**Background**

A network company runs 6 kV cable rings through small towns and industrial estates. Its brick substations are worn out, and building new ones on site takes months. It wants an outdoor packaged transformer substation: a kiosk that arrives complete, is set on its foundation and needs only its cables connected.

**Goals**

- Deliver 630 kVA continuously at 400/230 V, 50 Hz, in outside air from -25 to 40 °C.
- Pass the ring current of 630 A in and out, whether or not the transformer is on. Withstand 20 kA for 1 s and a 60 kV impulse.
- Feed four outgoing cables of 250 A each, with the total metered.
- Let one person work every switch by hand, with no more than 250 N.
- Block dangerous switching, earthing and opening sequences mechanically.
- Let the transformer be exchanged from the side while the other equipment stays in place.
- If the transformer holds oil, catch all of it in a leak.

**Constraints**

- The foundation is 2400 x 3300 mm, with four M16 anchors at 1900 x 3256 mm centres. All cables enter from below.
- The exchange trolley has an 820 mm track.
- For road transport the kiosk may be 2.55 m wide over everything and 2.8 m high. The site crane lifts 5.5 t.
- Protection is IP23 with the doors shut.
- Volume is 60 a year, at a factory cost of about €32,000.
- The maker is a switchgear and transformer works. No new moulds or casting patterns may be made for this product. Its own fitters assemble the kiosk under an overhead crane.

**Design reasoning**

**What the ratings ask for**

At 630 kVA the transformer draws 630,000 / (√3 x 6000) = 61 A and delivers 630,000 / (√3 x 400) = 909 A. The 6 kV side therefore has two duties: the ring path carries 630 A, the transformer branch a tenth of that. I assume 6% impedance, so a fault on the 400 V bars draws about 909 / 0.06 = 15 kA. For the 60 kV impulse I lay out bare 6 kV metal with 90 mm to earth and 100 mm between phases.

**Three rooms in line**

The ring needs three cells: cable in, cable out and transformer. At 730 mm pitch they take 2188 mm of the 2296 mm between the posts. The low-voltage board is 2190 mm wide. Side by side they would need almost 4.4 m on a 2.4 m foundation. The 2196 mm board stacked over the transformer, whose terminals reach 1665 mm, would stand almost 3.9 m high against the 2.8 m limit.

So the high-voltage room takes one end, the board the other, and the transformer stands between them. Each set of bars crosses only one partition, and each room has its own doors.

**A housing the crane can lift**

A concrete shell 80 mm thick has about 31 m² of floor, roof and walls, less the doorways. It would weigh 31 m² x 0.08 m x 2400 kg/m³ = 6 t before any equipment goes in. I choose welded S235: 2 mm walls on 50 mm box-section posts, over a base frame of 120 x 52 x 6 mm channels with folded cross bearers.

Two cross tubes, 2000 mm apart, take the lifting bars. The transformer, estimated at 2.05 t, puts at most 10 kN x 2000 / 4 = 5.0 kN m into each side channel. With a section modulus of 44,300 mm³ that is 113 MPa.

The end channels turn their flanges outward, so a spanner reaches the anchor nuts. The board is taller than its doorway, so the roof comes off, held by six screws, and the equipment goes in from above.

**Transformer: oil and aluminium**

Cast-resin windings would need moulds, which the brief rules out. I use oil in a sealed tank.

The core has 268 cm² of net steel. With 598 turns in delta and 23 in star the ratio is 598 / 23 / √3 = 15.01, at 10 V a turn and 1.69 T.

The cost aim settles the conductor. The windings hold about 170 kg of aluminium. Copper of the same resistance would weigh about 350 kg and cost several times as much per kilogram. The low-voltage winding is foil, 470 x 1.1 mm, at 909 / 517 = 1.8 A/mm².

Losses are estimated at 8650 W. The tank's 74 hollow fins give about 34 m², or 254 W/m². They also replace an expansion vessel: 7% more oil is 39 litres, which moves the fin faces by about 1.1 mm on average.

The wheels stand 820 mm apart and run across the kiosk in channel rails. The side doorway is 1500 mm wide and the transformer 990 mm, and the sill lies flush with the floor. Once the slotted connecting bars, the earth lead and the wheel clamps are off, the transformer rolls out.

**Switches that don't depend on the hand**

A bought gas-insulated unit would be smaller, but air insulation fits the room and this works can make it. Each pole has two silver-plated copper blades, 30 x 5 mm. At 630 A they carry 2.1 A/mm², and 3.2 across the hinge hole.

A lever fixed directly to the blades would let a slow operator draw out the arc. Here the lever moves only a loose charging arm, which stretches a spring past dead centre. The spring then throws the shaft. If the lever stops right there, the spring gives ½ x 5.9 N/mm x (141² - 74²) mm² = 42 J. Rubber buffers stop the shaft. An arcing blade parts last, inside a narrow laminate chute whose walls give off quenching gas.

The spring's moment on the charging arm peaks at about 37 N m. Through a nearly 1:1 linkage that is about 105 N at the 350 mm lever, before friction.

The transformer branch has 100 A fuses. A circuit breaker would need a protection relay and its current transformers.

**Locks that set the order**

A keyhole bar between the two shafts of each switch keeps main and earthing blades from being closed together. A latch holds the cell door until the earthing lever ends its stroke, and then holds that lever while the door is open. A second catch waits for a laminate plate, pushed into the open switch to screen the live jaws.

The transformer can also be fed backward from the 400 V side. Its earthing lever is therefore bolted until the key from the locked-off main breaker releases it. That lever, once earthed and bolted, frees the key to the grille gate in front of the transformer.

**The 400 V board**

Copper bars of 80 x 6 mm carry 909 A at 1.9 A/mm². They lead through a knife switch, a 1250 A breaker and 1200/5 current transformers, which feed the meter, to the bus and its four 250 A breakers. The breakers are rated for 36 and 50 kA, well above the 15 kA fault. The knife switch is for isolation only, so a small switch worked by its rod trips the main breaker before the blades part.

**Making sixty a year without moulds**

Most sheet parts, the levers, cranks and flat copper are laser-cut, then folded where needed; the louvred sheets are punched. Holes and outlines cost no tooling, and most folds get an inside radius of at least the sheet's thickness. Posts and frame rails are sawn box section. Wheels are turned from continuously cast bar. Bushings are turned from green porcelain and fired. They shrink unevenly, so the clamping ring's 88 mm bore leaves room round the 82 mm sheds.

Breakers, fuses, post insulators, arresters, instruments, locks, hinges and gauges are bought.

**Order of assembly**

1. Weld the base, tray, frame and walls, then paint them as one.
2. Set in the lower earthing switch and wall bushings, then the cells, fuses and busbars.
3. Lower in the wired board, then the filled transformer, and clamp its wheels. Cells, board and tank are each earthed to the base once they are bolted down.
4. Fit the connecting bars, and the arresters with their leads.
5. Hang the gate and doors, fit the lamps and the canopy over the cells, and screw down the roof.

**Check against the brief**

- **630 kVA continuously up to 40 °C:** missed. Air enters and leaves through about 0.59 m² of louvres each way and warms by an estimated 23 K, so lasting full load in hot weather needs derating. The low-voltage foil is estimated to rise 66 K against a usual limit of 65 K. The first unit needs a heat run. Fans must blow outside air between the tank's fins, which cools the foil too, so that the air's warming and the foil's rise together stay within 65 K. They have to be sized, and add cost and weight. For -25 °C only the meter has a heater; the other bought devices' lower limits must be checked.
- **Ring current of 630 A:** missed at the cable entries; the rest is to be tested, for temperature rise and load breaking. The blades carry 3.2 A/mm² across their hinge hole. But each ring cell has one entry, with a cleat for a cable of 46 to 51 mm, and no three-core 6 kV cable of that size carries 630 A. The cells need entries for thicker or parallel cables, which the network company has yet to specify.
- **20 kA for 1 s, 60 kV impulse:** to be tested. The cells' main earth leads are 150 mm², so 133 A/mm².
- **Four metered 250 A feeders:** to be tested for temperature rise. The four breakers and the common meter are fitted; together the feeders share the transformer's 909 A.
- **Hand force of 250 N:** to be tested. Estimates are 130 N for the main levers and 150 N for the earthing and knife levers. The ring cells' new earthing drives still need one. So does the main breaker's toggle: its maker must state the force, and above 250 N it needs a longer handle.
- **Dangerous sequences blocked:** missed in several cases. Nothing keeps the laminate plate from being drawn out while the cell door is open, which bares the live jaws. A catch must hold the plate in until the door is shut. Nothing mechanical stops the knife switch from being moved under load. Its electrical trip covers opening, but has no supply until the blades touch in closing. A key lock must bolt the knife lever at both ends of its stroke until the main breaker's key, free only with the breaker off, releases it. And a ring cable can be live from its far end, and the earthing switches can't close safely onto a live cable. The operator must first prove it dead on the cell's voltage indicator. The ring cells need earthing switches that a spring closes, tested for closing onto a 20 kA fault, and door latches that follow the earthing shaft, as the lever then no longer proves the blades closed. That means a new drive and a type test.
- **Transformer exchange, 820 mm track:** met. The wheels stand 820 mm apart, and the transformer, 990 mm wide and with its top at 1665 mm, passes a doorway 1500 mm wide with its top at 2020 mm.
- **All oil caught:** not shown yet. The tray measures 2388 x 2498 mm inside and fills to 108 mm. That makes 644 litres, less 31 for the tubes, bearers and pipes in it: about 610. The tank holds 553 litres, or 592 with the oil hot. The 18 litres to spare are 3 mm of depth, which a kiosk 6 mm out of level can use up, so the tray must be lengthened toward the high-voltage doors. A tray that stopped short of the ring cables would hold only about 470, so it runs on under the high-voltage room, and two pipes lead the cables up through it.
- **Foundation and anchors:** met, with 18 mm holes at 1900 x 3256 mm. All cables enter from below, through six holes in the floors.
- **Road size:** met, at 2518 mm over the side handle and the opposite roof screws, and 2520 mm high.
- **5.5 t lift:** estimated at 4.4 t with oil, but without the changes named here. A tenth more would still pass. The first unit is to be weighed.
- **IP23:** to be tested, with the fans running.
- **€32,000:** not costed. Aluminium windings, in-house air switches and laser-cut parts serve it. Parts and hours, with the changes named here, must be costed before release.

One more weak spot is the sealed tank. Its fins are estimated to reach 180 MPa with hot oil, in steel that yields at 235 MPa, so they need a pressure and cycling test that also covers the -25 °C start.

The model that follows doesn't have the changes named above yet, and must not be released before they are made.

design.py (build123d, millimetres) builds the pieces and their assembly, and ends with product, the parts list, where each made piece names the folder of its shop programs. Part 1 of 8:

FILE: design.py
"""Outdoor kiosk transformer substation, 630 kVA, 6/0.4 kV, loop-through with cable entries."""

from collections import defaultdict
from functools import cache
from math import atan2, ceil, cos, degrees, dist, radians, sin, tan

from build123d import *


# ---- Body ----
WIDTH = 2400
LENGTH = 3300
HALF = WIDTH / 2
SHEET, CORNER_RELIEF = 2, 1
BASE_H, BASE_FLANGE, BASE_WALL = 120, 52, 6
BASE_SPAN = WIDTH - 2 * BASE_FLANGE
BASE_SETBACK = 35  # of the side channels' ends behind the end channels' flanges
SLEEVE_X, SLEEVE_D, SLEEVE_L, PIPE_WALL = 1100, 42, 40, 4
BEARER_W, BEARER_T, BEARER_TONGUE = 60, 5, 90
LIFT_Y, LIFT_D = 1000, 76  # cross tubes for lifting bars, from mid-length
ANCHOR_X, ANCHOR_IN, ANCHOR_D = 950, 30, 18
EARTH_BOSS_Y, EARTH_BOSS_D, EARTH_BOSS_H = 1300, 36, 20
FLOOR_T = 4
FLOOR_Z = BASE_H + FLOOR_T
TUBE, TUBE_WALL, TAPPED_WALL = 50, 3, 4  # frame
POST_X = HALF - SHEET - TUBE / 2
POST_Y = SHEET + TUBE / 2
FRAME_SPAN = 2 * POST_X - TUBE
WALL_TOP = 2375
POST_TOP = WALL_TOP - TUBE
HEAD_Z = 2020  # seam over the doorways
HEADER_SCREW_X, HEADER_SCREW_Z = (-1100, -335, 335, 1100), 2190
HV_WALL_Y, LV_WALL_Y = 1000, 2600  # the transformer room lies between them
ROOM_Y = (HV_WALL_Y + LV_WALL_Y) / 2
FRAME_YS = (POST_Y, HV_WALL_Y + TUBE / 2, LV_WALL_Y - TUBE / 2, LENGTH - POST_Y)
TRACK = 820
RAIL_W, RAIL_H, RAIL_T, RAIL_L = 100, 40, 5, 2380
TRAY_L, TRAY_Y, TRAY_BEND, TRAY_DRAIN_Z = 2500, 1540, 2.5, 24
BEARER_H = BASE_H - BASE_WALL
CABLE_HOLE, CABLE_PIPE_D, LV_CABLE_Y = 80, 101.6, 270
OIL_SLOT, OIL_SLOT_XS, OIL_SLOT_YS = (20, 220), range(-1000, 1001, 250), (-600, -200, 200, 600)
GATE_H, GATE_Z, GATE_Y, GATE_FACE, GATE_FLANGE, GATE_T, GATE_HINGE_Z, GATE_SWING = 1630, 990, 39, 60, 30, 3, 650, 85
GATE_SLOT, GATE_SLOT_PITCH, GATE_SLOT_COUNT = (35, 380), (48, 400), (28, 4)
BOLT_KEEPER_D, BOLT_KEEPER_L, GATE_STOP, GATE_STOP_X = 25, 20, (50, 10, 75), 690
HOOK_W, HOOK_H, HOOK_GAP, HOOK_T = 80, 15, 22, 2

# ---- Roof ----
OVERHANG, SOFFIT = 40, 30
FASCIA_Z, EAVE_Z, RIDGE_Z = 2325, 2450, 2520
ROOF_HALF = HALF + OVERHANG
ROOF_FALL = (RIDGE_Z - EAVE_Z) / ROOF_HALF
ROOF_BOLT_Z = -TUBE / 2  # through the fascia into the top rails, from the top of the walls
RAFTER_T, RAFTER_W, ROOF_SPACER_D, ROOF_SPACER_NOSE = 3, 46, 40, (20, 8)
ROOF_BOLT_YS, ROOF_LUG_X = (LENGTH / 2 - 1000, LENGTH / 2 + 1000), 1000
ROOF_LUG_W, ROOF_LUG_H, ROOF_LUG_T, ROOF_LUG_EYE, ROOF_LUG_SHOULDER = 60, 50, 6, 24, 28

# ---- Outer doors; y = 0 is the wall's face and x = 0 the meeting line ----
END_OPENING = 1110  # half of the doorway
SIDE_OPENING = (LV_WALL_Y - HV_WALL_Y) / 2 - TUBE
DOOR_LAP, DOOR_PROUD, DOOR_FLANGE, DOOR_GAP = 25, 30, 26, 2
DOOR_H, DOOR_Z = 1940, 1075
DOOR_SWING = 105
HINGE_PITCH, HINGE_D, HINGE_L, HINGE_OFF = 720, 20, 80, 13
GATE_W = 2 * (SIDE_OPENING - HINGE_OFF) - HINGE_D
STRIP_W, STRIP_RIVET_X, STRIP_RIVET_PITCH, STRIP_RIVETS = 50, 12, 300, 6
STRIP_RIVET_ZS = [STRIP_RIVET_PITCH * (k - (STRIP_RIVETS - 1) / 2) for k in range(STRIP_RIVETS)]
LOCK_X, LOCK_Z, LOCK_HOLE, LOCK_TURN = 80, 1140, 22.5, 90
LOCK_FLATS, LOCK_HOLE_FLATS = 20, 20.3
HANDLE_Z, HANDLE_L, HANDLE_W, HANDLE_OUT = 1005, 220, 25, 42
HANDLE_T, HANDLE_GRIP, HANDLE_FOOT = 4, 110, 24
LIP, SILL_Z, SILL_W = 18, 144, 38  # the lip round each doorway carries the seal
SEAL_W = 8
STILE, STILE_WALL, STILE_L = 30, 1.5, 1820
STILE_X = {-1: -20, 1: 37}
KEEPER_X, KEEPER_T = 25, 10
SHOOT_Y, SHOOT_D, SHOOT_L, SHOOT_THROW, SHOOT_GUIDE = 22, 12, 170, 32, 105
THUMB_SCREW_L = 20
GUIDE_L, GUIDE_W, GUIDE_T, GUIDE_FACE, SHOOT_ENTRY = 90, 24, 3, 19, 20
STAY_DOOR, STAY_FRAME, STAY_T, STAY_SCREW_L = 115, 240, 4, 70  # pins from the jamb
STAY_DROP = STAY_SCREW_L - TUBE + TAPPED_WALL
STAY_W, STAY_SLOT, STAY_END, STAY_NOTCH, DOOR_HELD = 28, 10.5, 3, 10, 95
STAY_BRACKET_W, STAY_BRACKET_T, RIB_Z = 30, 6, 870
STAY_BRACKET_H = HEAD_Z - STAY_DROP - DOOR_Z - RIB_Z - STILE / 2
LOUVRE_L, LOUVRE_W, LOUVRE_OUT, LOUVRE_PITCH, LOUVRE_COUNT = 620, 18, 10, 24, 30
LOUVRE_X, LOUVRE_Z, LOUVRE_BORDER, RIB_SHORT = 415, 490, 60, 70

# ---- HV cells; x across, d from the switch's mounting plane toward the front ----
CELLS = (("ring in", -1), ("ring out", 1), ("transformer", 0))
CELL_PITCH, CELL_W, CELL_TOP = 730, 728, 2050
CELL_BACK_Y, CELL_REAR, CELL_FRONT = 952, -45, 782
FRONT_T, FRONT_FLANGE, FRONT_TOP = 2.5, 25, 2320
FRONT_RIB, FRONT_RIB_X, FRONT_RIB_Z = (648, 30, 8), -14, 1745
FILLER_X, FILLER_Y, CANOPY_Z = CELL_PITCH + CELL_W / 2 + 2, CELL_BACK_Y - CELL_FRONT + 10, FRONT_TOP + 1
FOOT_FLANGE, FOOT_IN = 50, 26
BEAM_H, BEAM_D, BEAM_T = 80, 40, 8
INNER_W, INNER_H, INNER_Z, INNER_LAP, INNER_SWING = 480, 1450, 1025, 20, 95
INNER_HINGE_Z, INNER_LOCK_X = 500, -190
INNER_BOND_XS, INNER_BOND_ZS, INNER_BOND_OUT = (195, 240), (420, 640), 55
PANE_W, PANE_H, PANE_Z, PANE_T = 340, 200, 575, 4
DRIVE_WINDOW, LEVER_WINDOW, SECTOR_WINDOW = (-3, 31), (-38, 78), (-68, 78)  # from a lever's inner face, and from its pivot
SECTOR_R, SECTOR_FROM, SECTOR_NOTCH = 75, 140, 9  # on the earthing lever
LATCH_X, LATCH_DROP, LATCH_D, LATCH_SWING = 260, 70.5, CELL_FRONT - FRONT_T - 0.5, 11  # its pivot lies so far under the lever's
LATCH_NOSE, LATCH_TAIL, LATCH_W, LATCH_T, LATCH_WEIGHT = 61, 65, 14, 6, (28, 90)
STRIKER_X, STRIKER_IN, STRIKER_ZS, STRIKER_RAMP, STRIKER_HOOK = 204, 31, (-36, 22), 30, 17
KEY_LOCK, KEY_LOCK_END, KEY_SCREWS, KEY_BOLT_D, KEY_BOLT_OUT, KEY_THROW = (58, 30, 45), 10, (18, 38), 8, 4, 16
SIDE_FLANGE, SIDE_NOTCH, FRONT_SCREW_X, FRONT_SCREW_END, SWITCH_SHIFT = 22, (18, 40), 351, 150, 18
INSERT_W, INSERT_L, INSERT_T, INSERT_GRIP, INSERT_HOLE = 650, 635, 4, (690, 100), (120, 36)
INSERT_Z, INSERT_SLOPE, INSERT_GUIDE, INSERT_HOOK_AT = 1790, 11, (50, 360, 4), (560, 1500)
INSERT_RAMP, INSERT_STEP = (8, 14, 44), (22, 420)  # how far the edge steps out or in, and where, from the shoulders
CATCH_AT, CATCH_TAIL, CATCH_DROP, CATCH_SWING, CATCH_BARB = (INSERT_W / 2 + 5, 1732), (8, 66), 40, 7, 8
POLE_PITCH = 200
POLES = (-POLE_PITCH, 0, POLE_PITCH)
CELL_PHASES = "CBA"  # of a cell's poles: A, which is L1, lies at the operator's left, in line with the transformer's
INSULATOR_H, INSULATOR_INSERT, INSULATOR_RIBS, DIVIDER_TAP = 120, 25, (27, 57, 87), (36, 10)
INDICATOR_AT, INDICATOR_BEZEL, INDICATOR_CUTOUT, INDICATOR_DEPTH = (285, 930), (48, 96), (45, 92), 50  # IEC 61554
HV_BAR_W, HV_BAR_T, BAR_TAIL = 40, 6, 20  # a bar runs on past its last hole
KNEE_Z, KNEE_BACK, CABLE_LUG_HOLES = 1950, 42, (70, 110)  # where a jaw bar passes under the nearer busbars
BUS_DS, BUS_W, BUS_BEARER = (250, 430, 610), 60, (40, 500, 16)
BUS_Z = CELL_TOP + INSULATOR_H

# ---- Load-break and earthing switch; heights count from the main shaft ----
SHAFT_Z, SHAFT_D, EARTH_Z = 1600, 65, -420
SHAFT_DIA, JOURNAL, BUSH_D, FLATS = 36, 30, 34, 19
BUSH_L, BUSH_FLANGE, BUSH_TIGHT = 9, (42, 2), 0.06
SHAFT_THREAD, ARM_THREAD = (10, 20), (12, 24)  # for the bolt that holds a crank, and for the charging arm's pivot
CHEEK_X, CHEEK_T, CHEEK_BOLT_X, CHEEK_BOLT_ZS = 270, 5, 240, (210, -350)
SHAFT_SHOULDER = CHEEK_X - CHEEK_T - 2.2
CRANK_X, CRANK_T, CRANK_R, CRANK_SWING, ROD_W, ROD_T = 310, 12, 66, 45, 30, 10
POLE_ARM_R, CRANK_ON = 73, 152  # closed, arm and link are nearly in line: they break the jaws' grip, and bring the blades in slowly
ARM_W, HUB_D, POLE_ARM_X, POLE_ARM_SIDES = 28, 50, 4.5, dict(zip(POLES, (-1, 1, 1)))
CHEEK_DEPTH, CHEEK_FLANGE, CHEEK_SCALLOP, POLE_BEAM_T = 120, 50, (105, 183), 4
LEVER_L, LEVER_W, LEVER_ON, LEVER_OUT, LEVER_STOP_R = 350, 25, 80, 38, 34
PADLOCK_R, PADLOCK_HOLE = 65, 9
BRACKET_X, BRACKET_NOSE, BRACKET_TOE = CRANK_X - ROD_T - 0.5, [(20, 120), (54, 35)], 362  # its upper half
BRACKET_FOOT, BRACKET_RELIEF = (85, 120), 5
ROD_THROW = CRANK_R * sin(radians(CRANK_SWING))  # to each side
LEVER_R = ROD_THROW / sin(radians(LEVER_ON))
CHARGE_L, CHARGE_W, CHARGE_HUB, CHARGE_SWING = 330, 44, 62, 72  # the charging arm swings so far to each side of level
CHARGE_R = ROD_THROW / sin(radians(CHARGE_SWING))
THROW_X, THROW_R, THROW_ON = 280, 75, 218  # the keyed crank that the spring throws
ARM_BUSH, ARM_PIVOT_FLATS, LOW_HEAD = (35, 44, 28), 41, 2.5
BUFFER_D, BUFFER_H, BUFFER_STUD, BUFFER_Z, BUFFER_X = 40, 32, 20, 65, POLE_PITCH / 2
BRIDGE_D, BRIDGE_T, QUADRANT_T, QUADRANT_R = 32, 20, 20, 88
ROD_NECK, ROD_JOGGLE, ROD_SET = [(25, 26), (330, 26), (410, 0)], (95, 215), CRANK_T + ROD_T + 1  # the neck counts from the arm, the joggle from the lever
FINGER_L, FINGER_OFF, FINGER_SEAT = 300, 102, 25
EARTH_SWING, EARTH_BLADE_OFF, EARTH_BLADE_L = 30, 105, 148
EARTH_R = ROD_THROW / sin(radians(EARTH_SWING))
INTERLOCK_R, INTERLOCK_W, INTERLOCK_T, INTERLOCK_TAIL = 46, 24, 6, 18
INTERLOCK_BOW = (38, 8)  # round the main shaft, which it nears as the buffers yield
KEYHOLE_W, KEYHOLE_NECK, KEYHOLE_RIM = 76, 32, 42
BRAID_X, BRAID_FLAT, BRAID_SEAT, BRAID_ANGLE, BRAID_THREAD = -100, 40, 14, 330, (12, 24)
SPRING_X, SPRING_OD, SPRING_WIRE, SPRING_PIN_D, PIN_D = 341.5, 34, 5, 16, 12
SPRING_COILS, SPRING_FREE = 44, 285  # 5.9 N/mm: 290 N closed, 840 N at dead centre, 185 N open
SPRING_PIN_END = SPRING_X + 8.5
HOOK_SEAT, HOOK_GROOVE = (SPRING_PIN_D - SPRING_WIRE) / 2, SPRING_WIRE + 0.4
HOOK_OUT = HOOK_SEAT + SPRING_WIRE
PIVOT_D, PIVOT_HOLE, PIVOT_FLATS = 14, 14.2, 19
SWITCH_FACE, JAW_POST_Z, HINGE_POST_Z = 80, 130, -170
PAD_D, PAD_T, HINGE_PAD_TOP = SWITCH_FACE + INSULATOR_H, 8, 60
PAD_FACE = PAD_D + PAD_T
TONGUE_W, TONGUE_T, TONGUE_EYE, TENON, JAW_BEVEL = 40, 8, 34, 20, 2
TONGUE_L, HV_JAW_L = 54, 48
BLADE_D, BLADE_Z, BLADE_L, BLADE_W, BLADE_T = PAD_FACE + TONGUE_EYE, -135, 300, 30, 5
LINK_U, LINK_W, LINK_WAIST, LINK_BOW, LINK_T, CONTACT_BOLT_U = 103, 26, 22, (70, 26), 7, 255
BLADE_SPRING, KNIFE_SPRING, CONTACT_COILS = (2.5, 16, 21.8, 18), (3.2, 18, 26.6, 22), 3  # wire, outside, free and fitted length
SPACER_D, BLADE_SPACER_T, KNIFE_SPACER_T = 16, 4.2, 7.2
CHUTE_IN, CHUTE_FLOOR, CHUTE_OUT, CHUTE_ANGLE, CHUTE_T, CHUTE_SLIT = 330, 372, 385, 28, 5.25, TONGUE_T + 1.5
CHUTE_RIVETS = [(343, -21), (359, -21)]
ARCING_BLADE = [(-15, 200), (15, 200), (50, 262), (50, 358), (0, 362), (0, 340), (28, 339), (28, 282), (15, 270), (-15, 270)]
ARCING_T, ARCING_SET, ARCING_JOGGLE = 3, 3.5, (288, 320)
LEAF_SPAN, LEAF_BENDS, LEAF_TURN = (332, 364), (-57, -35, -23, 40, 52), -4.5
CLIP_T, FUSE_CLIP_W, EARTH_JAW_W, EARTH_BLADE_W, EARTH_HUB_D = 1.5, 28, 40, 25, 52
EARTH_JAW_Z, EARTH_JAW_T = -320, 2
LINK_PITCH = 195
FUSE_BODY, FUSE_CAP, FUSE_CAP_D, FUSE_D, FUSE_OUT = 292, 33, 45, 85, 50  # IEC 60282-1
FUSE_TOP_Z = 1020
FUSE_LOW_Z = FUSE_TOP_Z - FUSE_BODY - FUSE_CAP
WALL_BUSHING_Z = FUSE_LOW_Z - LINK_PITCH
LOW_EARTH_Z, COUPLING_R, PEDESTAL_W, PEDESTAL_HOLES, FOOT_NOTCH = 245, 60, 96, (238, 66), (24, 120, 85)  # the earthing blades behind the fuses
LOW_JAW_Z = LOW_EARTH_Z + EARTH_JAW_Z - EARTH_Z
RISER_Z, JUMPER_BOW, BAR_SLOT = 1540, (110, 80), 10
ARRESTER_Z, ARRESTER_H, ARRESTER_STUD, ARRESTER_BAR = 1720, 130, 15, (460, 50, 16)
RING_CABLE_D, CABLE_CLAMP_Z, CABLE_CLAMP_X, CABLE_CLAMP_R, CABLE_CLAMP_GRIP = 50, 300, 50, 32, 40

# ---- Transformer ----
WHEEL_D, WHEEL_W, AXLE_D = 125, 60, 16
FORK_H, FORK_W, FORK_L, FORK_T, FORK_TIP = 74.5, 74, 80, 6, 24
AXLE_Z = FLOOR_Z + RAIL_T + WHEEL_D / 2
STOP_W, STOP_T, STOP_HOLE, STOP_X = 88, 6, 15, 500
STOP_CHEEK = [(25, 0), (25, 25), (-65, 86), (-105, 86), (-105, 38), (-45, 25), (-45, 0)]
SKID_L, SKID_W, SKID_H, SKID_T, TANK_FLOOR_T = 940, 100, 50, 6, 6
TANK_Z = AXLE_Z + FORK_H + SKID_H + TANK_FLOOR_T
TANK_L, TANK_W, TANK_H, TANK_T = 1300, 480, 1080, 1.2
FIN_GAP, FIN_PITCH, FIN_RIM = 6, 45, 8  # the fins run from floor to rim, and so carry the wall
LONG_FINS, END_FINS = (TANK_L + 2 * TANK_T, 28, 250), (TANK_W, 10, 120)  # length of the wall, number of fins, their depth
DRAIN_FINS, DRAIN_Y, FIN_TIE, FIN_TIE_IN = (TANK_W, 8, 120), -200, (4, 20), 40
RIM_T, RIM_W, GASKET_T, LID_T = 12, 50, 4, 8
LID_OUTLINE = (TANK_L + 2 * RIM_W, TANK_W + 2 * RIM_W, 12)
LID_Z = TANK_Z + TANK_H + RIM_T + GASKET_T
LID_TOP = LID_Z + LID_T
LID_BOLT_XS, LID_BOLT_YS = range(-680, 681, 170), range(-270, 271, 180)
LID_BOLTS = [(x, y) for x in LID_BOLT_XS for y in LID_BOLT_YS if abs(x) == LID_BOLT_XS[-1] or abs(y) == LID_BOLT_YS[-1]]
CORE_STEPS = ((190, 70), (160, 130), (100, 180))  # width and stack of each step
LIMB_PITCH, WINDOW_H, CORE_FOOT = 410, 520, 20
LIMBS = (-LIMB_PITCH, 0, LIMB_PITCH)
YOKE_H, CORE_HALF = CORE_STEPS[0][0], CORE_STEPS[-1][1] / 2
YOKE_Z = (WINDOW_H + YOKE_H) / 2
CORE_Z = TANK_Z + CORE_FOOT + YOKE_H + WINDOW_H / 2
COIL_H = 470
COIL_DS = (211, 215, 227, 284, 296, 302, 314, 346, 358, 396)  # former, duct, LV foil, duct, barrier, duct, five layers of HV strip, duct, six more
CROSSOVER_ANGLE, CROSSOVER_NOTCH = 12, (50, 10)  # where the HV strip climbs through its duct
FOIL_BAR_W, FOIL_BAR_RISE = 80, 70
BARRIER_OVER, BARRIER_GROOVE = 15, (6, 16)  # the barrier stands so far beyond the windings, in a groove of each end ring
HV_VOLTS, LV_VOLTS, KVA = 6000, 400, 630
LV_TURNS, LV_FOIL = 23, (COIL_H, 1.1)
HV_TURNS, TAP_TURNS, HV_STRIP = 598, 15, (7.1, 2.5)
CORE_SHEET, DUCT_STICKS, STICK_W, DUCT_PAPER = 0.3, 12, 12, 0.5
LINER_L, LINER_H, LINER_T = 1000, 120, 2
CLAMP_Y = CORE_HALF + LINER_T
END_RING_T = (WINDOW_H - COIL_H) / 2
CLEAT_YS, CLEAT_T, CLEAT_BOLT, LEAD_Y, LANE_Y, LEAD_X = (150, 232), 18, (330, 165), 208, 184, 120
CLAMP_L, CLAMP_T, YOKE_STUD_X, TIE_Y, HANGER_X, HANGER_Z = 1200, 8, 540, 145, 570, 60
CLAMP_FLANGE, TIE_ROD_L, HANGER_W, HANGER_SLOT, CORE_FOOT_W, LEAD_CROSSING_Z = 90, 580, 50, 16, 70, 160
CLAMP_NOTCH = FOIL_BAR_RISE - END_RING_T + 10  # ends 10 above the foils' bars
OIL_WAY, OIL_WAY_ANGLES = 20, range(180 // DUCT_STICKS, 360, 360 // DUCT_STICKS)
CLEAT_Z = CORE_Z + WINDOW_H / 2 + CLAMP_T
HV_BUSHING_Y, HV_HOLE, HV_STUD_CIRCLE = -140, 74, 123  # DIN 42531, 250 A
HV_BELOW, HV_ABOVE, HV_COLLAR, HV_COLLAR_D, HV_RING_T, COLLAR_PAD_T = 107, 190, 20, 108, 8, 2.5
HV_RING_Z = GASKET_T + HV_COLLAR + COLLAR_PAD_T
HV_STEM_D, HV_SHEDS, HV_RING, HV_GASKET_D, HV_SEAL_D = 12, (70, 110, 150), (150, 88), 102, 40
HV_NECK_D, HV_SHED_D = 52, 82  # fired 3% large and glazed, a shed still passes the ring by 3
LV_BUSHING_Y, LV_HOLE, LV_PITCH, LV_ABOVE, LV_BELOW = 126, 56, 120, 70, 30  # DIN 42530, 1250 A
LV_STEM_D, LV_BORE, LV_FOOT_D, LV_GASKET_D, LV_SEAL_D = 30, 32, 88, 82, 56
PHASES, NEUTRAL_X = (-LV_PITCH, 0, LV_PITCH), 2 * LV_PITCH
STEM_SEAL_T, STEM_CAP_T = 3, 6
HV_CAP_D, HV_CAP_T, HV_CAP_FLATS, LV_CAP_D = 48, 16, 24, 64
LV_COLLAR_D, PADDLE_L, PADDLE_T, PADDLE_Z, LEAD_W, LEAD_T = 50, 80, 28, LID_Z - 87, 70, 8
PADDLE_TAPS = (-22, 14)
FLAG_Z, FLAG_BOSS, FLAG_T, FLAG_HOLES_Z = LID_TOP + 101, 45, 12, 95
FLAG_DEPTH, FLAG_SLIT, FLAG_CLAMP, FLAG_THREAD_L = 45, 2, (28, 16), 37
JUMPER_Z = LID_TOP + GASKET_T + HV_ABOVE + STEM_SEAL_T + HV_CAP_T
GAUGE_AT, THERMOMETER_AT, FILLER_AT, LID_LUG_X = (540, -150), (540, 150), (430, -160), 610
DRAIN_Z, DRAIN_HOLE, FITTING_HOLE, SOCKET_D, SOCKET_H = 40, 20, 24, 42, 25
LID_LUG, LID_LUG_EYE, LID_LUG_EYE_Z, LID_LUG_T = [(55, 0), (42, 60), (18, 85)], 36, 45, 12
TANK_EARTH_AT = (625, 150)
TANK_BOSS_AT = ((TRACK + SKID_W) / 2, TANK_EARTH_AT[1], AXLE_Z + FORK_H + SKID_H / 2)

# ---- Off-circuit tap switch ----
TAP_X, TAP_R, TAP_STEP, TAP_POST_R, TAP_DECK_Z, TAP_PLATE_T = 400, 70, 15, 92, LID_Z - 97, 8
TAP_GLAND_H, TAP_DIAL_Z, TAP_SHAFT_D, TAP_FLATS = 30, 18, 16, 12
TAP_POST_D, TAP_THREAD_L = 16, 16
TAP_GROUPS = (150, 270, 30)  # where each phase has its six contacts
TAP_STUDS = [polar(TAP_R, angle + TAP_STEP * (k - 2.5)) for angle in TAP_GROUPS for k in range(6)]
TAP_POSTS = [polar(TAP_POST_R, angle + 60) for angle in TAP_GROUPS]
TAP_STUD_D, TAP_BRIDGE_T, TAP_HANDLE_W, TAP_SCREW_R = 6, 0.8, 32, 62
TAP_HEAD_D, TAP_HEAD_H, TAP_TAIL, TAP_CUP = 12, 4, 14, (4, 10)
TAP_ROTOR_R, TAP_RIVET_R, TAP_TANG_R, TAP_CRANK = 52, 45, 35, 4
TAP_FOOT, TAP_LEAF_W, TAP_TANG_W = (14, 32), 16, 3
TAP_COLLAR_D, TAP_GROOVE = 22, (12, 3.2)  # the groove squeezes an O-ring 12 x 2.5 by 18%
TAP_ROTOR_Z = TAP_DECK_Z + TAP_PLATE_T + TAP_HEAD_H + TAP_CRANK + TAP_BRIDGE_T
TAP_HANDLE_Z = LID_TOP + TAP_GLAND_H + 0.2
TAP_DIAL_R, TAP_DIAL_T, TAP_DIAL_ANGLE, TAP_GLAND_D = 85, 4, 55, 40
TAP_STOP_R, TAP_STOP_L, TAP_SWING, TAP_SCREW_TURNS = 38, 25, 2 * TAP_STEP, 5

# ---- LV board; d from the partition toward the front ----
BOARD_Y = LV_WALL_Y + SHEET
BOARD_W, BOARD_REAR, BOARD_FRONT, BOARD_BOLT_DS = 3 * CELL_PITCH, 5, 450, (150, 380)
UPRIGHT_XS, UPRIGHT_FACE, BOARD_RAIL_ZS = (-1000, -330, 330, 1000), 100, (175, 2265)
PLATE_FACE, PLATE_T, STANDOFF_H = UPRIGHT_FACE + 40, 5, 50
INCOMING_PLATE_ZS, FEEDER_PLATE_H, METERING_PLATE_ZS, TIE_HOLES = (-265, 540), 180, (-300, 180), 14
FEEDER_SHIELD, INCOMING_SHIELD = (850, (-200, 475)), (580, (-1065, 220))  # width, and edges from the breakers' middle
SHIELD_RETURN_ZS, SHIELD_LOOM_GAP, SHIELD_BRACKET = (-1015, 150), 23, (30, 5)
SHIELD_FOOT_SCREWS = [(side * 260, -1043) for side in (-1, 1)]
BUS_COVER_Z, BUS_COVER_LIP, BUS_COVER_GROMMET, LIP_SCREW_Z, LIP_SCREW_PITCH = 1095, 32, (1046, 80), 1077, 350
LV_BAR_W, LV_BAR_T, LAP_HOLE = 80, 6, 20
LAP_HOLES = [(x, y) for x in (-LAP_HOLE, LAP_HOLE) for y in (-LAP_HOLE, LAP_HOLE)]  # DIN 43673, bar end 80
LAP_PAIR = (LAP_HOLES[0], LAP_HOLES[3])
BREAKER_LAP, TENON_TAIL, NEUTRAL_W, PE_W, PE_T, STRAP_W, STRAP_T = 19, 25, 60, 50, 4, 20, 5
LV_BAR_D, LV_BUS_D = PLATE_FACE + STANDOFF_H, UPRIGHT_FACE + STANDOFF_H
CROSSING_Z, CROSSING_LAP_D = 1950, 50
CROSSING_WINDOW, CROSSING_W, CROSSING_H, CROSSING_T = (500, 66), 560, 120, 6
CROSSING_RIVETS = [(LV_PITCH / 2 + x, z) for x in (-265, 265) for z in (-45, 45)]
KNIFE_Z, KNIFE_L, KNIFE_BAR, KNIFE_BAR_D = 1630, 160, (95, 35), 25
KNIFE_POST_ZS, KNIFE_BOLT_U = (1560, 1860), 126
KNIFE_POSTS = [(x, z) for z in KNIFE_POST_ZS for x in PHASES] + [(NEUTRAL_X, KNIFE_POST_ZS[0])]
CRADLE_TUBE, CRADLE_TUBE_D, CRADLE_ARM_W, CRADLE_FORK_D = (70, 140), 34, 36, 52  # the tube's place counts from the blades' hinge
CRADLE_XS, CRADLE_FOOT = (-CRANK_X, 293.5), 80  # inner faces of its two arms
WEB_X, WEB_ZS, WEB_T, WEB_JOGGLE, WEB_SCREW_Z = -346, (-130, 100), 4, (150, 190), 60
BAY_SCREWS = [(side * 300, z) for side in (-1, 1) for z in BOARD_RAIL_ZS]
GUARD_T, GUARD_TOP = 2, 1760
TRIP_ALONG, TRIP_PRESS, TRIP_REACH = 30, 4, 17  # the knife rod presses the plunger so far from its eye
TRIP_L, TRIP_H, TRIP_GLAND, PLUNGER_Z = 55, 30, 20, 12.5
MAIN_Z, MAIN_W, MAIN_H, MAIN_D, MAIN_TERMINAL = 1360, 380, 300, 140, 130
MAIN_SCREWS = [(x, z) for x in (-175, 175) for z in (-80, 80)]
MAIN_COVER_TAPS, MAIN_SUNK, COVER_THREAD_L = [(x, z) for x in (-175, 175) for z in (-50, 50)], 7, 10
TOGGLE_W, TOGGLE_T, TOGGLE_L, TOGGLE_HUB, TOGGLE_SUNK, TOGGLE_SWING = 64, 16, 85, 40, 30, 40
BREAKER_KEY_X, BREAKER_PLUG, BREAKER_KEY_BOW = 110, (18, 28), 24
CT_Z, CT_W, CT_DEPTH, CT_T, CT_PITCH = 1170, 114, 84, 30, 16
LV_BUS_ZS, NEUTRAL_Z, PE_Z, PEN_X = (1030, 910, 790), 380, 260, -100
FEEDER_X, FEEDER_OFFSETS, FEEDER_Z = 665, (-110, 110), 620
FEEDER_XS = [side * FEEDER_X + x for side in (-1, 1) for x in FEEDER_OFFSETS]
LIP_SCREW_XS = [side * FEEDER_X + k * LIP_SCREW_PITCH for side in (-1, 1) for k in (-1, 0, 1)]
MCCB_W, MCCB_H, MCCB_D, MCCB_POLE, MCCB_TERMINAL, MCCB_PAD = 105, 161, 86, 35, 71.5, 30
MCCB_SCREWS = [(x, z) for x in (-17.5, 17.5) for z in (-55, 55)]
MCCB_COVER_X, MCCB_SUNK = 40, 12
MCCB_COVER_TAPS = [(side * MCCB_COVER_X, 0) for side in (-1, 1)]
FEEDER_COVER_SCREWS = [(side * (FEEDER_OFFSETS[1] + MCCB_COVER_X), 0) for side in (-1, 1)]
MCCB_TOGGLE, MCCB_TOGGLE_ON = (18, 12, 22), 14
METERING_Z, METER_XS, METER_Z, METER_DEPTH, METER_PITCH = 1450, (-180, -60, 60, 180), 1860, 45, 20
METER_BEZEL, METER_PROUD, METER_FACE, METER_CUTOUT = 72, 6, 62, 68  # IEC 61554
TICK, TICK_DEPTH = (5, 1), 0.4
DIN_X, DIN_L, DIN_H, DIN_SCREW_END, MODULE, DEVICE_H = CELL_PITCH, 460, 7.5, 10, 17.8, 90
HEATER_Z, HEATER_RAIL_L = 1210, 100
DEVICE_BACK, DEVICE_SHOULDER, DEVICE_NOSE = 5.5, 44, 45  # DIN 43880
RAIL_XS = {"Meter heater": 680, "Auxiliary breaker": 542, "Test block": 621, "Energy meter": 709, "Control breaker": 774, "Surge protector": 839, "Terminal row": 923}  # all within the doorway
DUCT_X, DUCT_L, DUCT_W, DUCT_OFF, DUCT_PITCH, DUCT_LINK_X = 690, 440, 40, 135, 20, 887
WIRE_D = PLATE_FACE + 24  # the plane of the rail devices' terminals
LOOM_X, CT_LOOM_Z = 305, 1125
PLATE_TIE_XS, PLATE_TIE_ZS, TRIP_TIE_ZS = (-190, -60, 60, 190), (1230, 1700, 1850), (1230, 1400)
EARTH_LUG_X, BOARD_EARTH_AT, CELL_EARTH_AT, LOW_BRAID_AT = -850, (-980, 370), (285, 220), (40, 170)
FLOOR_BOSSES = [(x, origin + y) for origin, (x, y) in ((ROOM_Y, TANK_EARTH_AT), (BOARD_Y, BOARD_EARTH_AT))]
CELL_BOSSES = [(k * CELL_PITCH - CELL_EARTH_AT[0], CELL_BACK_Y - CELL_EARTH_AT[1]) for _, k in CELLS] + [(-LOW_BRAID_AT[0], CELL_BACK_Y - LOW_BRAID_AT[1])]
PEDESTAL_BOLTS = [(side * PEDESTAL_HOLES[0], CELL_BACK_Y - SHAFT_D + way * PEDESTAL_HOLES[1] / 2) for side in (-1, 1) for way in (-1, 1)]

# ---- Lighting and bonds ----
LAMP_L, LAMP_W, LAMP_H, LAMP_FOOT, LAMP_SCREW_X, LAMP_GLAND = 200, 80, 62, 4, 112, (22, 20, 22)
TIE_STRIP_Z, TIE_STRIP_W, TIE_STRIP_T = 2270, 20, 4
CABLE_X, GROMMET_D = FRAME_SPAN / 2 - 12, 25
HV_GROMMET, LV_GROMMET = (CABLE_X - 20, TIE_STRIP_Z), (1055, 2200)
TIE_PITCH = 140
HV_EARTH = 150  # mm2, in compression lugs 12-150, DIN 46235
BOND_IN, BOND_BACK = 60, 32  # a door bond's bolts: from the jamb, and from the stay's pin
BOND_LOOP_Y, BOND_LOOP_Z = 10, HEAD_Z - 140

# ---- Fasteners: pitch, clearance hole, and for DIN 6921 and 6923 the flats, head height and flange ----
PITCH = {4: 0.7, 5: 0.8, 6: 1, 8: 1.25, 10: 1.5, 12: 1.75, 16: 2}
CLEAR = {5: 5.5, 6: 6.6, 8: 9, 10: 11, 12: 13.5, 16: 17.5}
SLOT_PLAY, WELD_NUT_PILOT, CLINCH_HOLE = 0.5, 10.5, 8.75
CONICAL = {8: (13, 5.3, 18, 2), 12: (18, 7.5, 29, 3)}  # flats and head height of a bolt, diameter and thickness of its washer
RIVET_HOLE = {4: 4.2, 5: 5.2, 6: 6.1}
FITTED = {8: 8.2, 10: 10.2}  # holes in which a bolt locates a blade
TAP_DRILLS, TAP_RUN_OUT = {4: 3.3, 5: 4.2, 6: 5, 8: 6.8, 10: 8.5, 12: 10.2, 16: 14, 27: 25, 30: 28}, 4
FLANGED = {6: (10, 6.6, 14.2), 8: (13, 8.1, 18), 10: (15, 9.2, 22.3), 12: (16, 11.5, 26.6), 16: (21, 14.4, 35)}

STEEL, BRIGHT, COPPER, BRASS, BRONZE = "mild steel S235", "free-cutting steel 11SMnPb30", "copper ETP", "brass C360", "phosphor bronze"
S355 = "structural steel S355"
GREY, YELLOW, LIGHT, TANK_GREY, RED = "#85878b paint", "#e3c400 paint", "#c5c7c4 paint", "#66727a paint", "#b3261e paint"
ZINC, TIN, SILVER, GLAZE, PAPER = "zinc steel", "tin", "silver", "#5a2f1b glaze", "#b98a52 plastic"


# ======== Sketches and features that many pieces share ========
CUT = Mode.SUBTRACT
ON = (Align.CENTER, Align.CENTER, Align.MIN)
UNDER = (Align.CENTER, Align.CENTER, Align.MAX)
SIDES = (-1, 1)
THROUGH = 2 * LENGTH
PIECES = {}


def title(function):
    words = [w.upper() if w in ("hv", "lv", "din", "pen") else w for w in function.__name__.split("_")[1:]]
    return " ".join([words[0][0].upper() + words[0][1:], *words[1:]])


def made(material, finish, **more):
    """Enters the piece of the function below in the parts list."""
    def enter(function):
        PIECES[title(function)] = {"folder": function.__name__[5:], "material": material, "finish": finish, **more}
        return cache(function)
    return enter


def bought(name, material, finish, grams, **more):
    def enter(function):
        PIECES[title(function)] = {"bought": name, "material": material, "finish": finish, "grams": grams, **more}
        return cache(function)
    return enter


def thread(d, start, end, male=False, pitch=None):
    """A thread between two points, or between two heights on the z axis."""
    start, end = ([*p] if isinstance(p, tuple) else [0, 0, p] for p in (start, end))
    return {"male": male, "d": d, "pitch": pitch or PITCH[d], "from": start, "to": end}


def polar(radius, angle, centre=(0, 0)):
    return centre[0] + radius * cos(radians(angle)), centre[1] + radius * sin(radians(angle))


def bearing(start, end):
    return degrees(atan2(end[1] - start[1], end[0] - start[0]))


def mirrored(points):
    """The points of a right half, preceded by those of the left half."""
    return [(-x, y) for x, y in reversed(points) if x] + list(points)


def figure(points, plane=Plane.XY, radius=0):
    with BuildSketch(plane) as sketch:
        Polygon(*points, align=None)
        if radius:
            fillet(sketch.vertices(), radius)
    return sketch.sketch


def half_section(*points):
    """Radii and heights, to be revolved about z."""
    return figure(points, Plane.XZ)


def bent(points, t, plane=Plane.XY, radii=None):
    """Section of sheet or bar t thick along a middle line. Inside radius t (1.5 t from 6 thick), or radii[k] at point k."""
    line = [Vector(*p) for p in points]
    ways = [(b - a).normalized() for a, b in zip(line, line[1:])]
    normals = [Vector(-w.Y, w.X) for w in (ways[0], *ways, ways[-1])]
    mitres = [(a + b) * (t / 2 / (1 + a.dot(b))) for a, b in zip(normals, normals[1:])]
    left, right = ([p + m * side for p, m in zip(line, mitres)] for side in (1, -1))
    with BuildSketch(plane) as sketch:
        Polygon(*left, *reversed(right), align=None)
        for k in range(1, len(line) - 1):
            inside = (radii or {}).get(k, t if t < 6 else 1.5 * t)
            corners = (left[k], right[k]) if ways[k - 1].cross(ways[k]).Z > 0 else (right[k], left[k])
            for corner, radius in zip(corners, (inside, inside + t)):
                fillet(sketch.vertices().sort_by_distance(corner)[0], radius)
    return sketch.sketch


def channel(width, depth, wall, plane):
    """Rolled channel; the back of its web lies on the plane's x axis."""
    return figure(mirrored([(width / 2, 0), (width / 2, depth), (width / 2 - wall, depth), (width / 2 - wall, wall)]), plane)


def angle_bar(width, depth, wall, plane):
    """Rolled angle; its heel lies on the plane's origin."""
    return figure([(0, 0), (width, 0), (width, wall), (wall, wall), (wall, depth), (0, depth)], plane)


def box_tube(plane, size=TUBE, wall=TUBE_WALL):
    with BuildSketch(plane) as sketch:
        RectangleRounded(size, size, 2 * wall)
        RectangleRounded(size - 2 * wall, size - 2 * wall, wall, mode=CUT)
    return sketch.sketch


def annulus(outer, inner, plane=Plane.XY):
    with BuildSketch(plane) as sketch:
        Circle(outer / 2)
        Circle(inner / 2, mode=CUT)
    return sketch.sketch


def holes(d, spots, plane=Plane.XY, depth=THROUGH):
    """Round holes square to the plane, depth to each side of it."""
    with BuildSketch(plane, mode=Mode.PRIVATE) as sketch:
        with Locations(*spots):
            Circle(d / 2)
    extrude(sketch.sketch, amount=depth, both=True, mode=CUT)


def blind_thread(d, depth, plane=Plane.XY):
    """At the plane's origin, with the drilled hole running on under it."""
    holes(d, [(0, 0)], plane, depth)
    holes(TAP_DRILLS[d], [(0, 0)], plane, depth + TAP_RUN_OUT)


def windows(width, height, spots, plane=Plane.XY, radius=3, depth=THROUGH):
    with BuildSketch(plane, mode=Mode.PRIVATE) as sketch:
        with Locations(*spots):
            RectangleRounded(width, height, radius) if radius else Rectangle(width, height)
    extrude(sketch.sketch, amount=depth, both=True, mode=CUT)


def slots(d, ends, plane=Plane.XY):
    """Slotted holes square to the plane, each between a pair of centres."""
    with BuildSketch(plane, mode=Mode.PRIVATE) as sketch:
        for start, end in ends:
            slot(start, end, d)
    extrude(sketch.sketch, amount=THROUGH, both=True, mode=CUT)


def block(xs, ys, zs, mode=Mode.ADD):
    with Locations(tuple(sum(span) / 2 for span in (xs, ys, zs))):
        Box(*(abs(span[1] - span[0]) for span in (xs, ys, zs)), mode=mode)


def flange(plane, edge, outward, length, depth, t):
    """A flange folded down from sheet whose face is the plane; edge is the middle of its outer corner."""
    out = plane.x_dir * outward[0] + plane.y_dir * outward[1]
    across = Plane(plane.from_local_coords((*edge, 0)), x_dir=out, z_dir=out.cross(plane.z_dir))
    extrude(bent([(-3 * t, -t / 2), (-t / 2, -t / 2), (-t / 2, -depth)], t, across), amount=length / 2, both=True)


def pan(plane, us, vs, t, depths):
    """Sheet with its face on the plane over us and vs, and flanges of these depths at the low u, high u, low v and high v edges."""
    u0, u1, v0, v1 = (e + way * (2 * t + CORNER_RELIEF) * bool(depth) for e, way, depth in zip((*us, *vs), (1, -1, 1, -1), depths))
    extrude(figure([(u0, v0), (u1, v0), (u1, v1), (u0, v1)], plane), amount=-t)
    u, v = (u0 + u1) / 2, (v0 + v1) / 2
    edges = (((us[0], v), (-1, 0), v1 - v0), ((us[1], v), (1, 0), v1 - v0), ((u, vs[0]), (0, -1), u1 - u0), ((u, vs[1]), (0, 1), u1 - u0))
    for (edge, outward, length), depth in zip(edges, depths):
        if depth:
            flange(plane, edge, outward, length, depth, t)


def about(size, middle=0):
    return middle - size / 2, middle + size / 2


def slot(start, end, width, mode=Mode.ADD):
    """In a sketch: a round-ended strip between two centres."""
    SlotCenterPoint(((start[0] + end[0]) / 2, (start[1] + end[1]) / 2), end, width, mode=mode)


def stop_slot(radius, swing, pin_d):
    """In a sketch: a curved slot whose ends stop a pin at that angle to each side of x."""
    angle = swing - degrees(SLOT_PLAY / 2 / radius)
    SlotArc(Edge.make_circle(radius, start_angle=-angle, end_angle=angle), pin_d + SLOT_PLAY, mode=CUT)


def hexagon(flats, z=0):
    with BuildSketch(Plane.XY.offset(z)) as sketch:
        RegularPolygon(flats / 2, 6, major_radius=False)
    return sketch.sketch


def dial(face, radius, angles, reading):
    """Engraved ticks at those angles on a face, and the pointer."""
    with BuildSketch(face, mode=Mode.PRIVATE) as ticks:
        with PolarLocations(radius, len(angles), angles[0], angles[-1] - angles[0], endpoint=True):
            Rectangle(*TICK)
    extrude(ticks.sketch, amount=-TICK_DEPTH, mode=CUT)
    pointer = [polar(TICK[1], reading - 90), polar(radius - TICK[0], reading), polar(TICK[1], reading + 90)]
    extrude(figure(pointer, face), amount=TICK_DEPTH)


def double_d(d, flats):
    """A hole for a shaft with two flats, which lie along x."""
    with BuildSketch() as sketch:
        Circle(d / 2 + 0.1)
        Rectangle(2 * d, flats + 0.2, mode=Mode.INTERSECT)
    return sketch.sketch


def lock_hole(spot, plane):
    """The usual cut-out of a quarter-turn lock; its two flats keep the barrel from turning."""
    with BuildSketch(plane, mode=Mode.PRIVATE) as sketch:
        with Locations(spot):
            Circle(LOCK_HOLE / 2)
            Rectangle(2 * LOCK_HOLE, LOCK_HOLE_FLATS, mode=Mode.INTERSECT)
    extrude(sketch.sketch, amount=THROUGH, both=True, mode=CUT)


# ======== Standard fasteners ========
@cache
def make_bolt(d, length):
    flats, head, rim = FLANGED[d]
    with BuildPart() as part:
        extrude(hexagon(flats), amount=head)
        Cylinder(rim / 2, 0.2 * d, align=ON)
        Cylinder(d / 2, length, align=UNDER)
    return part.part


@cache
def make_bar_bolt(d, length):
    """Drawn tight, with its conical washer pressed flat."""
    flats, head, washer, t = CONICAL[d]
    with BuildPart() as part:
        Cylinder(washer / 2, t, align=ON)
        extrude(hexagon(flats, t), amount=head)
        Cylinder(d / 2, length - t, align=UNDER)
    return part.part


@cache
def make_nut(d):
    with BuildPart() as part:
        extrude(hexagon(max(1.5 * d, FLANGED[d][0])), amount=d)
        Cylinder(FLANGED[d][2] / 2 - 0.25, 0.2 * d, align=ON)
        Hole(d / 2)
    return part.part


@cache
def make_cap_screw(d, length):
    with BuildPart() as part:
        Cylinder((1.5 * d + 1) / 2, d, align=ON)
        Cylinder(d / 2, length, align=UNDER)
        extrude(hexagon(round(0.8 * d), d), amount=-d / 2, mode=CUT)
    return part.part


@cache
def make_rivet(d, grip):
    rim, head = 0.875 * d, 0.6 * d
    with BuildPart() as part:
        with BuildSketch(Plane.XZ):
            with BuildLine():
                ThreePointArc((0, head), (0.6 * rim, 0.73 * head), (rim, 0))
                Polyline((rim, 0), (d / 2, 0), (d / 2, -grip), (rim, -grip))
                ThreePointArc((rim, -grip), (0.6 * rim, -grip - 0.73 * head), (0, -grip - head))
                Line((0, -grip - head), (0, head))
            make_face()
        revolve(axis=Axis.Z)
    return part.part


@cache
def make_stud(d, length):
    with BuildPart() as part:
        Cylinder(d / 2, length, align=ON)
        Cylinder(d / 2 + 1.5, 1.5, align=ON)  # the weld's collar
    return part.part


@cache
def make_clinch_nut():
    with BuildPart() as part:
        Cylinder(5.5, 4, align=ON)
        Cylinder(CLINCH_HOLE / 2, 0.9, align=UNDER)
        Hole(3)
    return part.part


@cache
def make_rod(d, length):
    with BuildPart() as part:
        Cylinder(d / 2, length, align=UNDER)
    return part.part


def standard(name, sold_as, grams=None, threads=None, **more):
    weighed = {"material": "steel, class 8.8", "finish": ZINC, "grams": round(grams, 1), "threads": [threads]} if grams else {}
    PIECES[name] = {"bought": sold_as, **weighed, **more}
    return name


def bolt(d, length):
    return standard(f"Bolt M{d}x{length}", f"hex flange bolt M{d} x {length}, class 8.8, zinc plated, DIN 6921", d * d * (length + 2.8 * d) / 176, thread(d, 0, -length, True))


def bar_bolt(d, length):
    sold_as = f"hex bolt M{d} x {length}, class 8.8, zinc plated, with captive conical spring washer, DIN 6900-5"
    return standard(f"Bar bolt M{d}x{length}", sold_as, d * d * (length + 2.8 * d) / 176, thread(d, 0, CONICAL[d][3] - length, True))


def clinch_nut():
    return standard("Clinch nut", "CLINCH M6")


def nut(d):
    return standard(f"Nut M{d}", f"flange nut M{d}, class 8, zinc plated, DIN 6923", d**3 / 77, thread(d, 0, d))


def cap_screw(d, length):
    return standard(f"Cap screw M{d}x{length}", f"ISO4762 M{d}x{length}")


def rivet(d, grip, **more):
    return standard(f"Rivet {d}x{grip:g}", f"RIVET {d}x{grip:g}", **more)


def stud(d, length):
    return standard(f"Stud M{d}x{length}", f"drawn-arc weld stud M{d} x {length}, ISO 13918", d * d * length / 180, thread(d, 1.5, length, True), material=STEEL)


def rod(d, length):
    return standard(f"Rod M{d}x{length}", f"ROD M{d}x{length}")


@bought("pan head screw M8 x 100, cross recess, DIN 7985", "steel", GREY, 38, threads=[thread(8, 0, -100, True)])
def make_roof_screw():
    with BuildPart() as part:
        revolve(half_section((0, -100), (4, -100), (4, 0), (8, 0), (8, 3.7), (5, 5.3), (2, 6), (0, 6)), Axis.Z)
        for size in ((8, 1.6), (1.6, 8)):
            block(*map(about, size), (2.5, 6), CUT)
    return part.part


@bought(f"shoulder screw 10 x {STAY_SCREW_L}, M8, ISO 7379, 12.9", "steel", ZINC, 56, threads=[thread(8, 0, -13, True)])
def make_stay_screw():
    """It stands in both walls of the lintel; the thread in the upper one only keeps it there."""
    head = STAY_SCREW_L + 7
    with BuildPart() as part:
        revolve(half_section((0, -13), (4, -13), (4, 0), (5, 0), (5, STAY_SCREW_L), (8, STAY_SCREW_L), (8, head), (0, head)), Axis.Z)
        extrude(hexagon(5, head), amount=-4, mode=CUT)
    return part.part


@bought(f"knurled thumb screw M6 x {THUMB_SCREW_L}, DIN 653", "steel", ZINC, 21, threads=[thread(6, 0, -THUMB_SCREW_L, True)])
def make_thumb_screw():
    with BuildPart() as part:
        Cylinder(12, 5, align=ON)
        Cylinder(3, THUMB_SCREW_L, align=UNDER)
    return part.part


# ======== Base and floors ========
@made(STEEL, GREY)
def make_side_channel():
    """Web outward, flanges toward -x."""
    with BuildPart() as part:
        extrude(channel(BASE_H, BASE_FLANGE, BASE_WALL, Plane((0, 0, 0), x_dir=(0, 0, 1), z_dir=(0, -1, 0))), amount=LENGTH / 2 - BASE_SETBACK, both=True)
        holes(LIFT_D + 0.2, [(side * LIFT_Y, 0) for side in SIDES], Plane.YZ)
    return part.part


@made(STEEL, GREY)
def make_drain_channel():
    """The side channel through which the oil tray is emptied"""
    plain = make_side_channel()
    with BuildPart() as part:
        add(plain)
        holes(FITTING_HOLE, [(0, TRAY_DRAIN_Z - BASE_H / 2)], Plane.YZ, BASE_WALL)
    return part.part

@made(STEEL, GREY)
def make_end_channel():
    """Flanges outward, toward -y, where a spanner reaches the anchor nuts."""
    with BuildPart() as part:
        extrude(channel(BASE_H, BASE_FLANGE, BASE_WALL, Plane((0, 0, 0), x_dir=(0, 0, 1), z_dir=(1, 0, 0))), amount=BASE_SPAN / 2, both=True)
        holes(SLEEVE_D + 0.2, [(side * SLEEVE_X, 0) for side in SIDES], Plane.XZ)
        holes(ANCHOR_D, [(side * ANCHOR_X, -ANCHOR_IN) for side in SIDES], Plane.XY.offset(-BASE_H / 2), BASE_WALL)
    return part.part


@made(STEEL, GREY)
def make_sleeve():
    """Takes a lashing hook."""
    with BuildPart() as part:
        extrude(annulus(SLEEVE_D, SLEEVE_D - 2 * PIPE_WALL), amount=SLEEVE_L / 2, both=True)
    return part.part


STOP_TAPS = [(side * STOP_X, 0) for side in SIDES]


def stop_threads(low, t):
    """Rail, floor and bearer are drilled and tapped together for the wheel clamps."""
    return [thread(12, (*spot, low), (*spot, low + t)) for spot in STOP_TAPS]


@made(STEEL, GREY, threads=stop_threads(BEARER_H / 2 - BEARER_T, BEARER_T))
def make_bearer():
    """Folded channel, its web reaching into the side channels; spilt oil passes under these tongues"""
    web, face = (BEARER_W - BEARER_T) / 2, (BEARER_H - BEARER_T) / 2
    with BuildPart() as part:
        extrude(bent([(-BEARER_W / 2, face), (web, face), (web, -face), (-BEARER_W / 2, -face)], BEARER_T, Plane.YZ), amount=BASE_SPAN / 2, both=True)
        block(about(WIDTH - 2 * BASE_WALL), about(BEARER_T, web), about(BEARER_TONGUE))
        holes(12, STOP_TAPS, Plane.XY.offset(BEARER_H / 2), BEARER_T)
    return part.part


@made(STEEL, GREY)
def make_lifting_tube():
    with BuildPart() as part:
        extrude(annulus(LIFT_D, LIFT_D - 2 * PIPE_WALL, Plane.YZ), amount=HALF + 4, both=True)
    return part.part


@made("stainless steel 304", "stainless steel", threads=[thread(12, 0, EARTH_BOSS_H)])
def make_earth_boss():
    """Stays bare when the body is painted"""
    with BuildPart() as part:
        extrude(annulus(EARTH_BOSS_D, 12), amount=EARTH_BOSS_H)
    return part.part


@made(STEEL, GREY)
def make_oil_tray():
    """Seal-welded into the side channels, with which it holds 610 litres of spilt oil; the ring cables pass it in pipes"""
    (near, far), floor = about(TRAY_L), BASE_WALL - SHEET / 2
    with BuildPart() as part:
        extrude(bent([(near, BASE_H), (near, floor), (far, floor), (far, BASE_H)], SHEET, Plane.YZ, {1: TRAY_BEND, 2: TRAY_BEND}), amount=BASE_SPAN / 2, both=True)
        holes(CABLE_PIPE_D - 2 * PIPE_WALL, [(x, y - TRAY_Y) for x, y in HV_CABLE_SPOTS])
        for y in (near, far):
            block(about(WIDTH - 2 * BASE_WALL), about(SHEET, y), (BASE_WALL + SHEET + CORNER_RELIEF, BASE_H - BASE_WALL - CORNER_RELIEF))
    return part.part


@made(STEEL, GREY)
def make_cable_pipe():
    """Seal-welded on the oil tray round a ring cable. It ends short of the floor, so that air can leave as the oil rises"""
    with BuildPart() as part:
        extrude(annulus(CABLE_PIPE_D, CABLE_PIPE_D - 2 * PIPE_WALL), amount=BASE_H - 2 * BASE_WALL)
    return part.part


HV_CABLE_SPOTS = [(side * CELL_PITCH, CELL_BACK_Y - SWITCH_FACE - CABLE_CLAMP_R) for side in SIDES]
CELL_BOLTS = [(k * CELL_PITCH + side * (CELL_W / 2 - FOOT_IN), CELL_BACK_Y - d) for k in (-1, 0, 1) for side, d in zip(SIDES, BUS_DS[::2])]
FLOOR_STOP_TAPS = [(x, side * TRACK / 2) for x, _ in STOP_TAPS for side in SIDES]
LV_CABLE_SPOTS = [(x, LV_CABLE_Y) for x in FEEDER_XS]  # these two count from the LV floor's inner edge
BOARD_BOLTS = [(side * (BOARD_W / 2 - FOOT_IN), BOARD_Y - FRAME_YS[2] + d) for d in BOARD_BOLT_DS for side in SIDES]


@bought("hex weld nut M8, DIN 929", STEEL, GREY, 6, threads=[thread(8, 0, 6.5)])
def make_weld_nut():
    with BuildPart() as part:
        extrude(hexagon(14), amount=6.5)
        Cylinder(WELD_NUT_PILOT / 2, 0.9, align=UNDER)
        Hole(4)
    return part.part


@made(STEEL, GREY)
def make_hv_floor():
    with BuildPart() as part:
        block(about(WIDTH), (0, FRAME_YS[1]), (0, FLOOR_T))
        holes(CABLE_HOLE, HV_CABLE_SPOTS)
        holes(WELD_NUT_PILOT, CELL_BOLTS + PEDESTAL_BOLTS)
    return part.part


@made(STEEL, GREY, threads=[thread(12, (*spot, 0), (*spot, FLOOR_T)) for spot in FLOOR_STOP_TAPS])
def make_transformer_floor():
    with BuildPart() as part:
        Box(WIDTH, FRAME_YS[2] - FRAME_YS[1], FLOOR_T, align=ON)
        windows(*OIL_SLOT, [(x, y) for x in OIL_SLOT_XS for y in OIL_SLOT_YS], radius=5)  # spilt oil runs into the tray
        holes(12, FLOOR_STOP_TAPS)
    return part.part


@made(STEEL, GREY)
def make_lv_floor():
    with BuildPart() as part:
        block(about(WIDTH), (0, LENGTH - FRAME_YS[2]), (0, FLOOR_T))
        holes(CABLE_HOLE, LV_CABLE_SPOTS)
        holes(WELD_NUT_PILOT, BOARD_BOLTS)
    return part.part
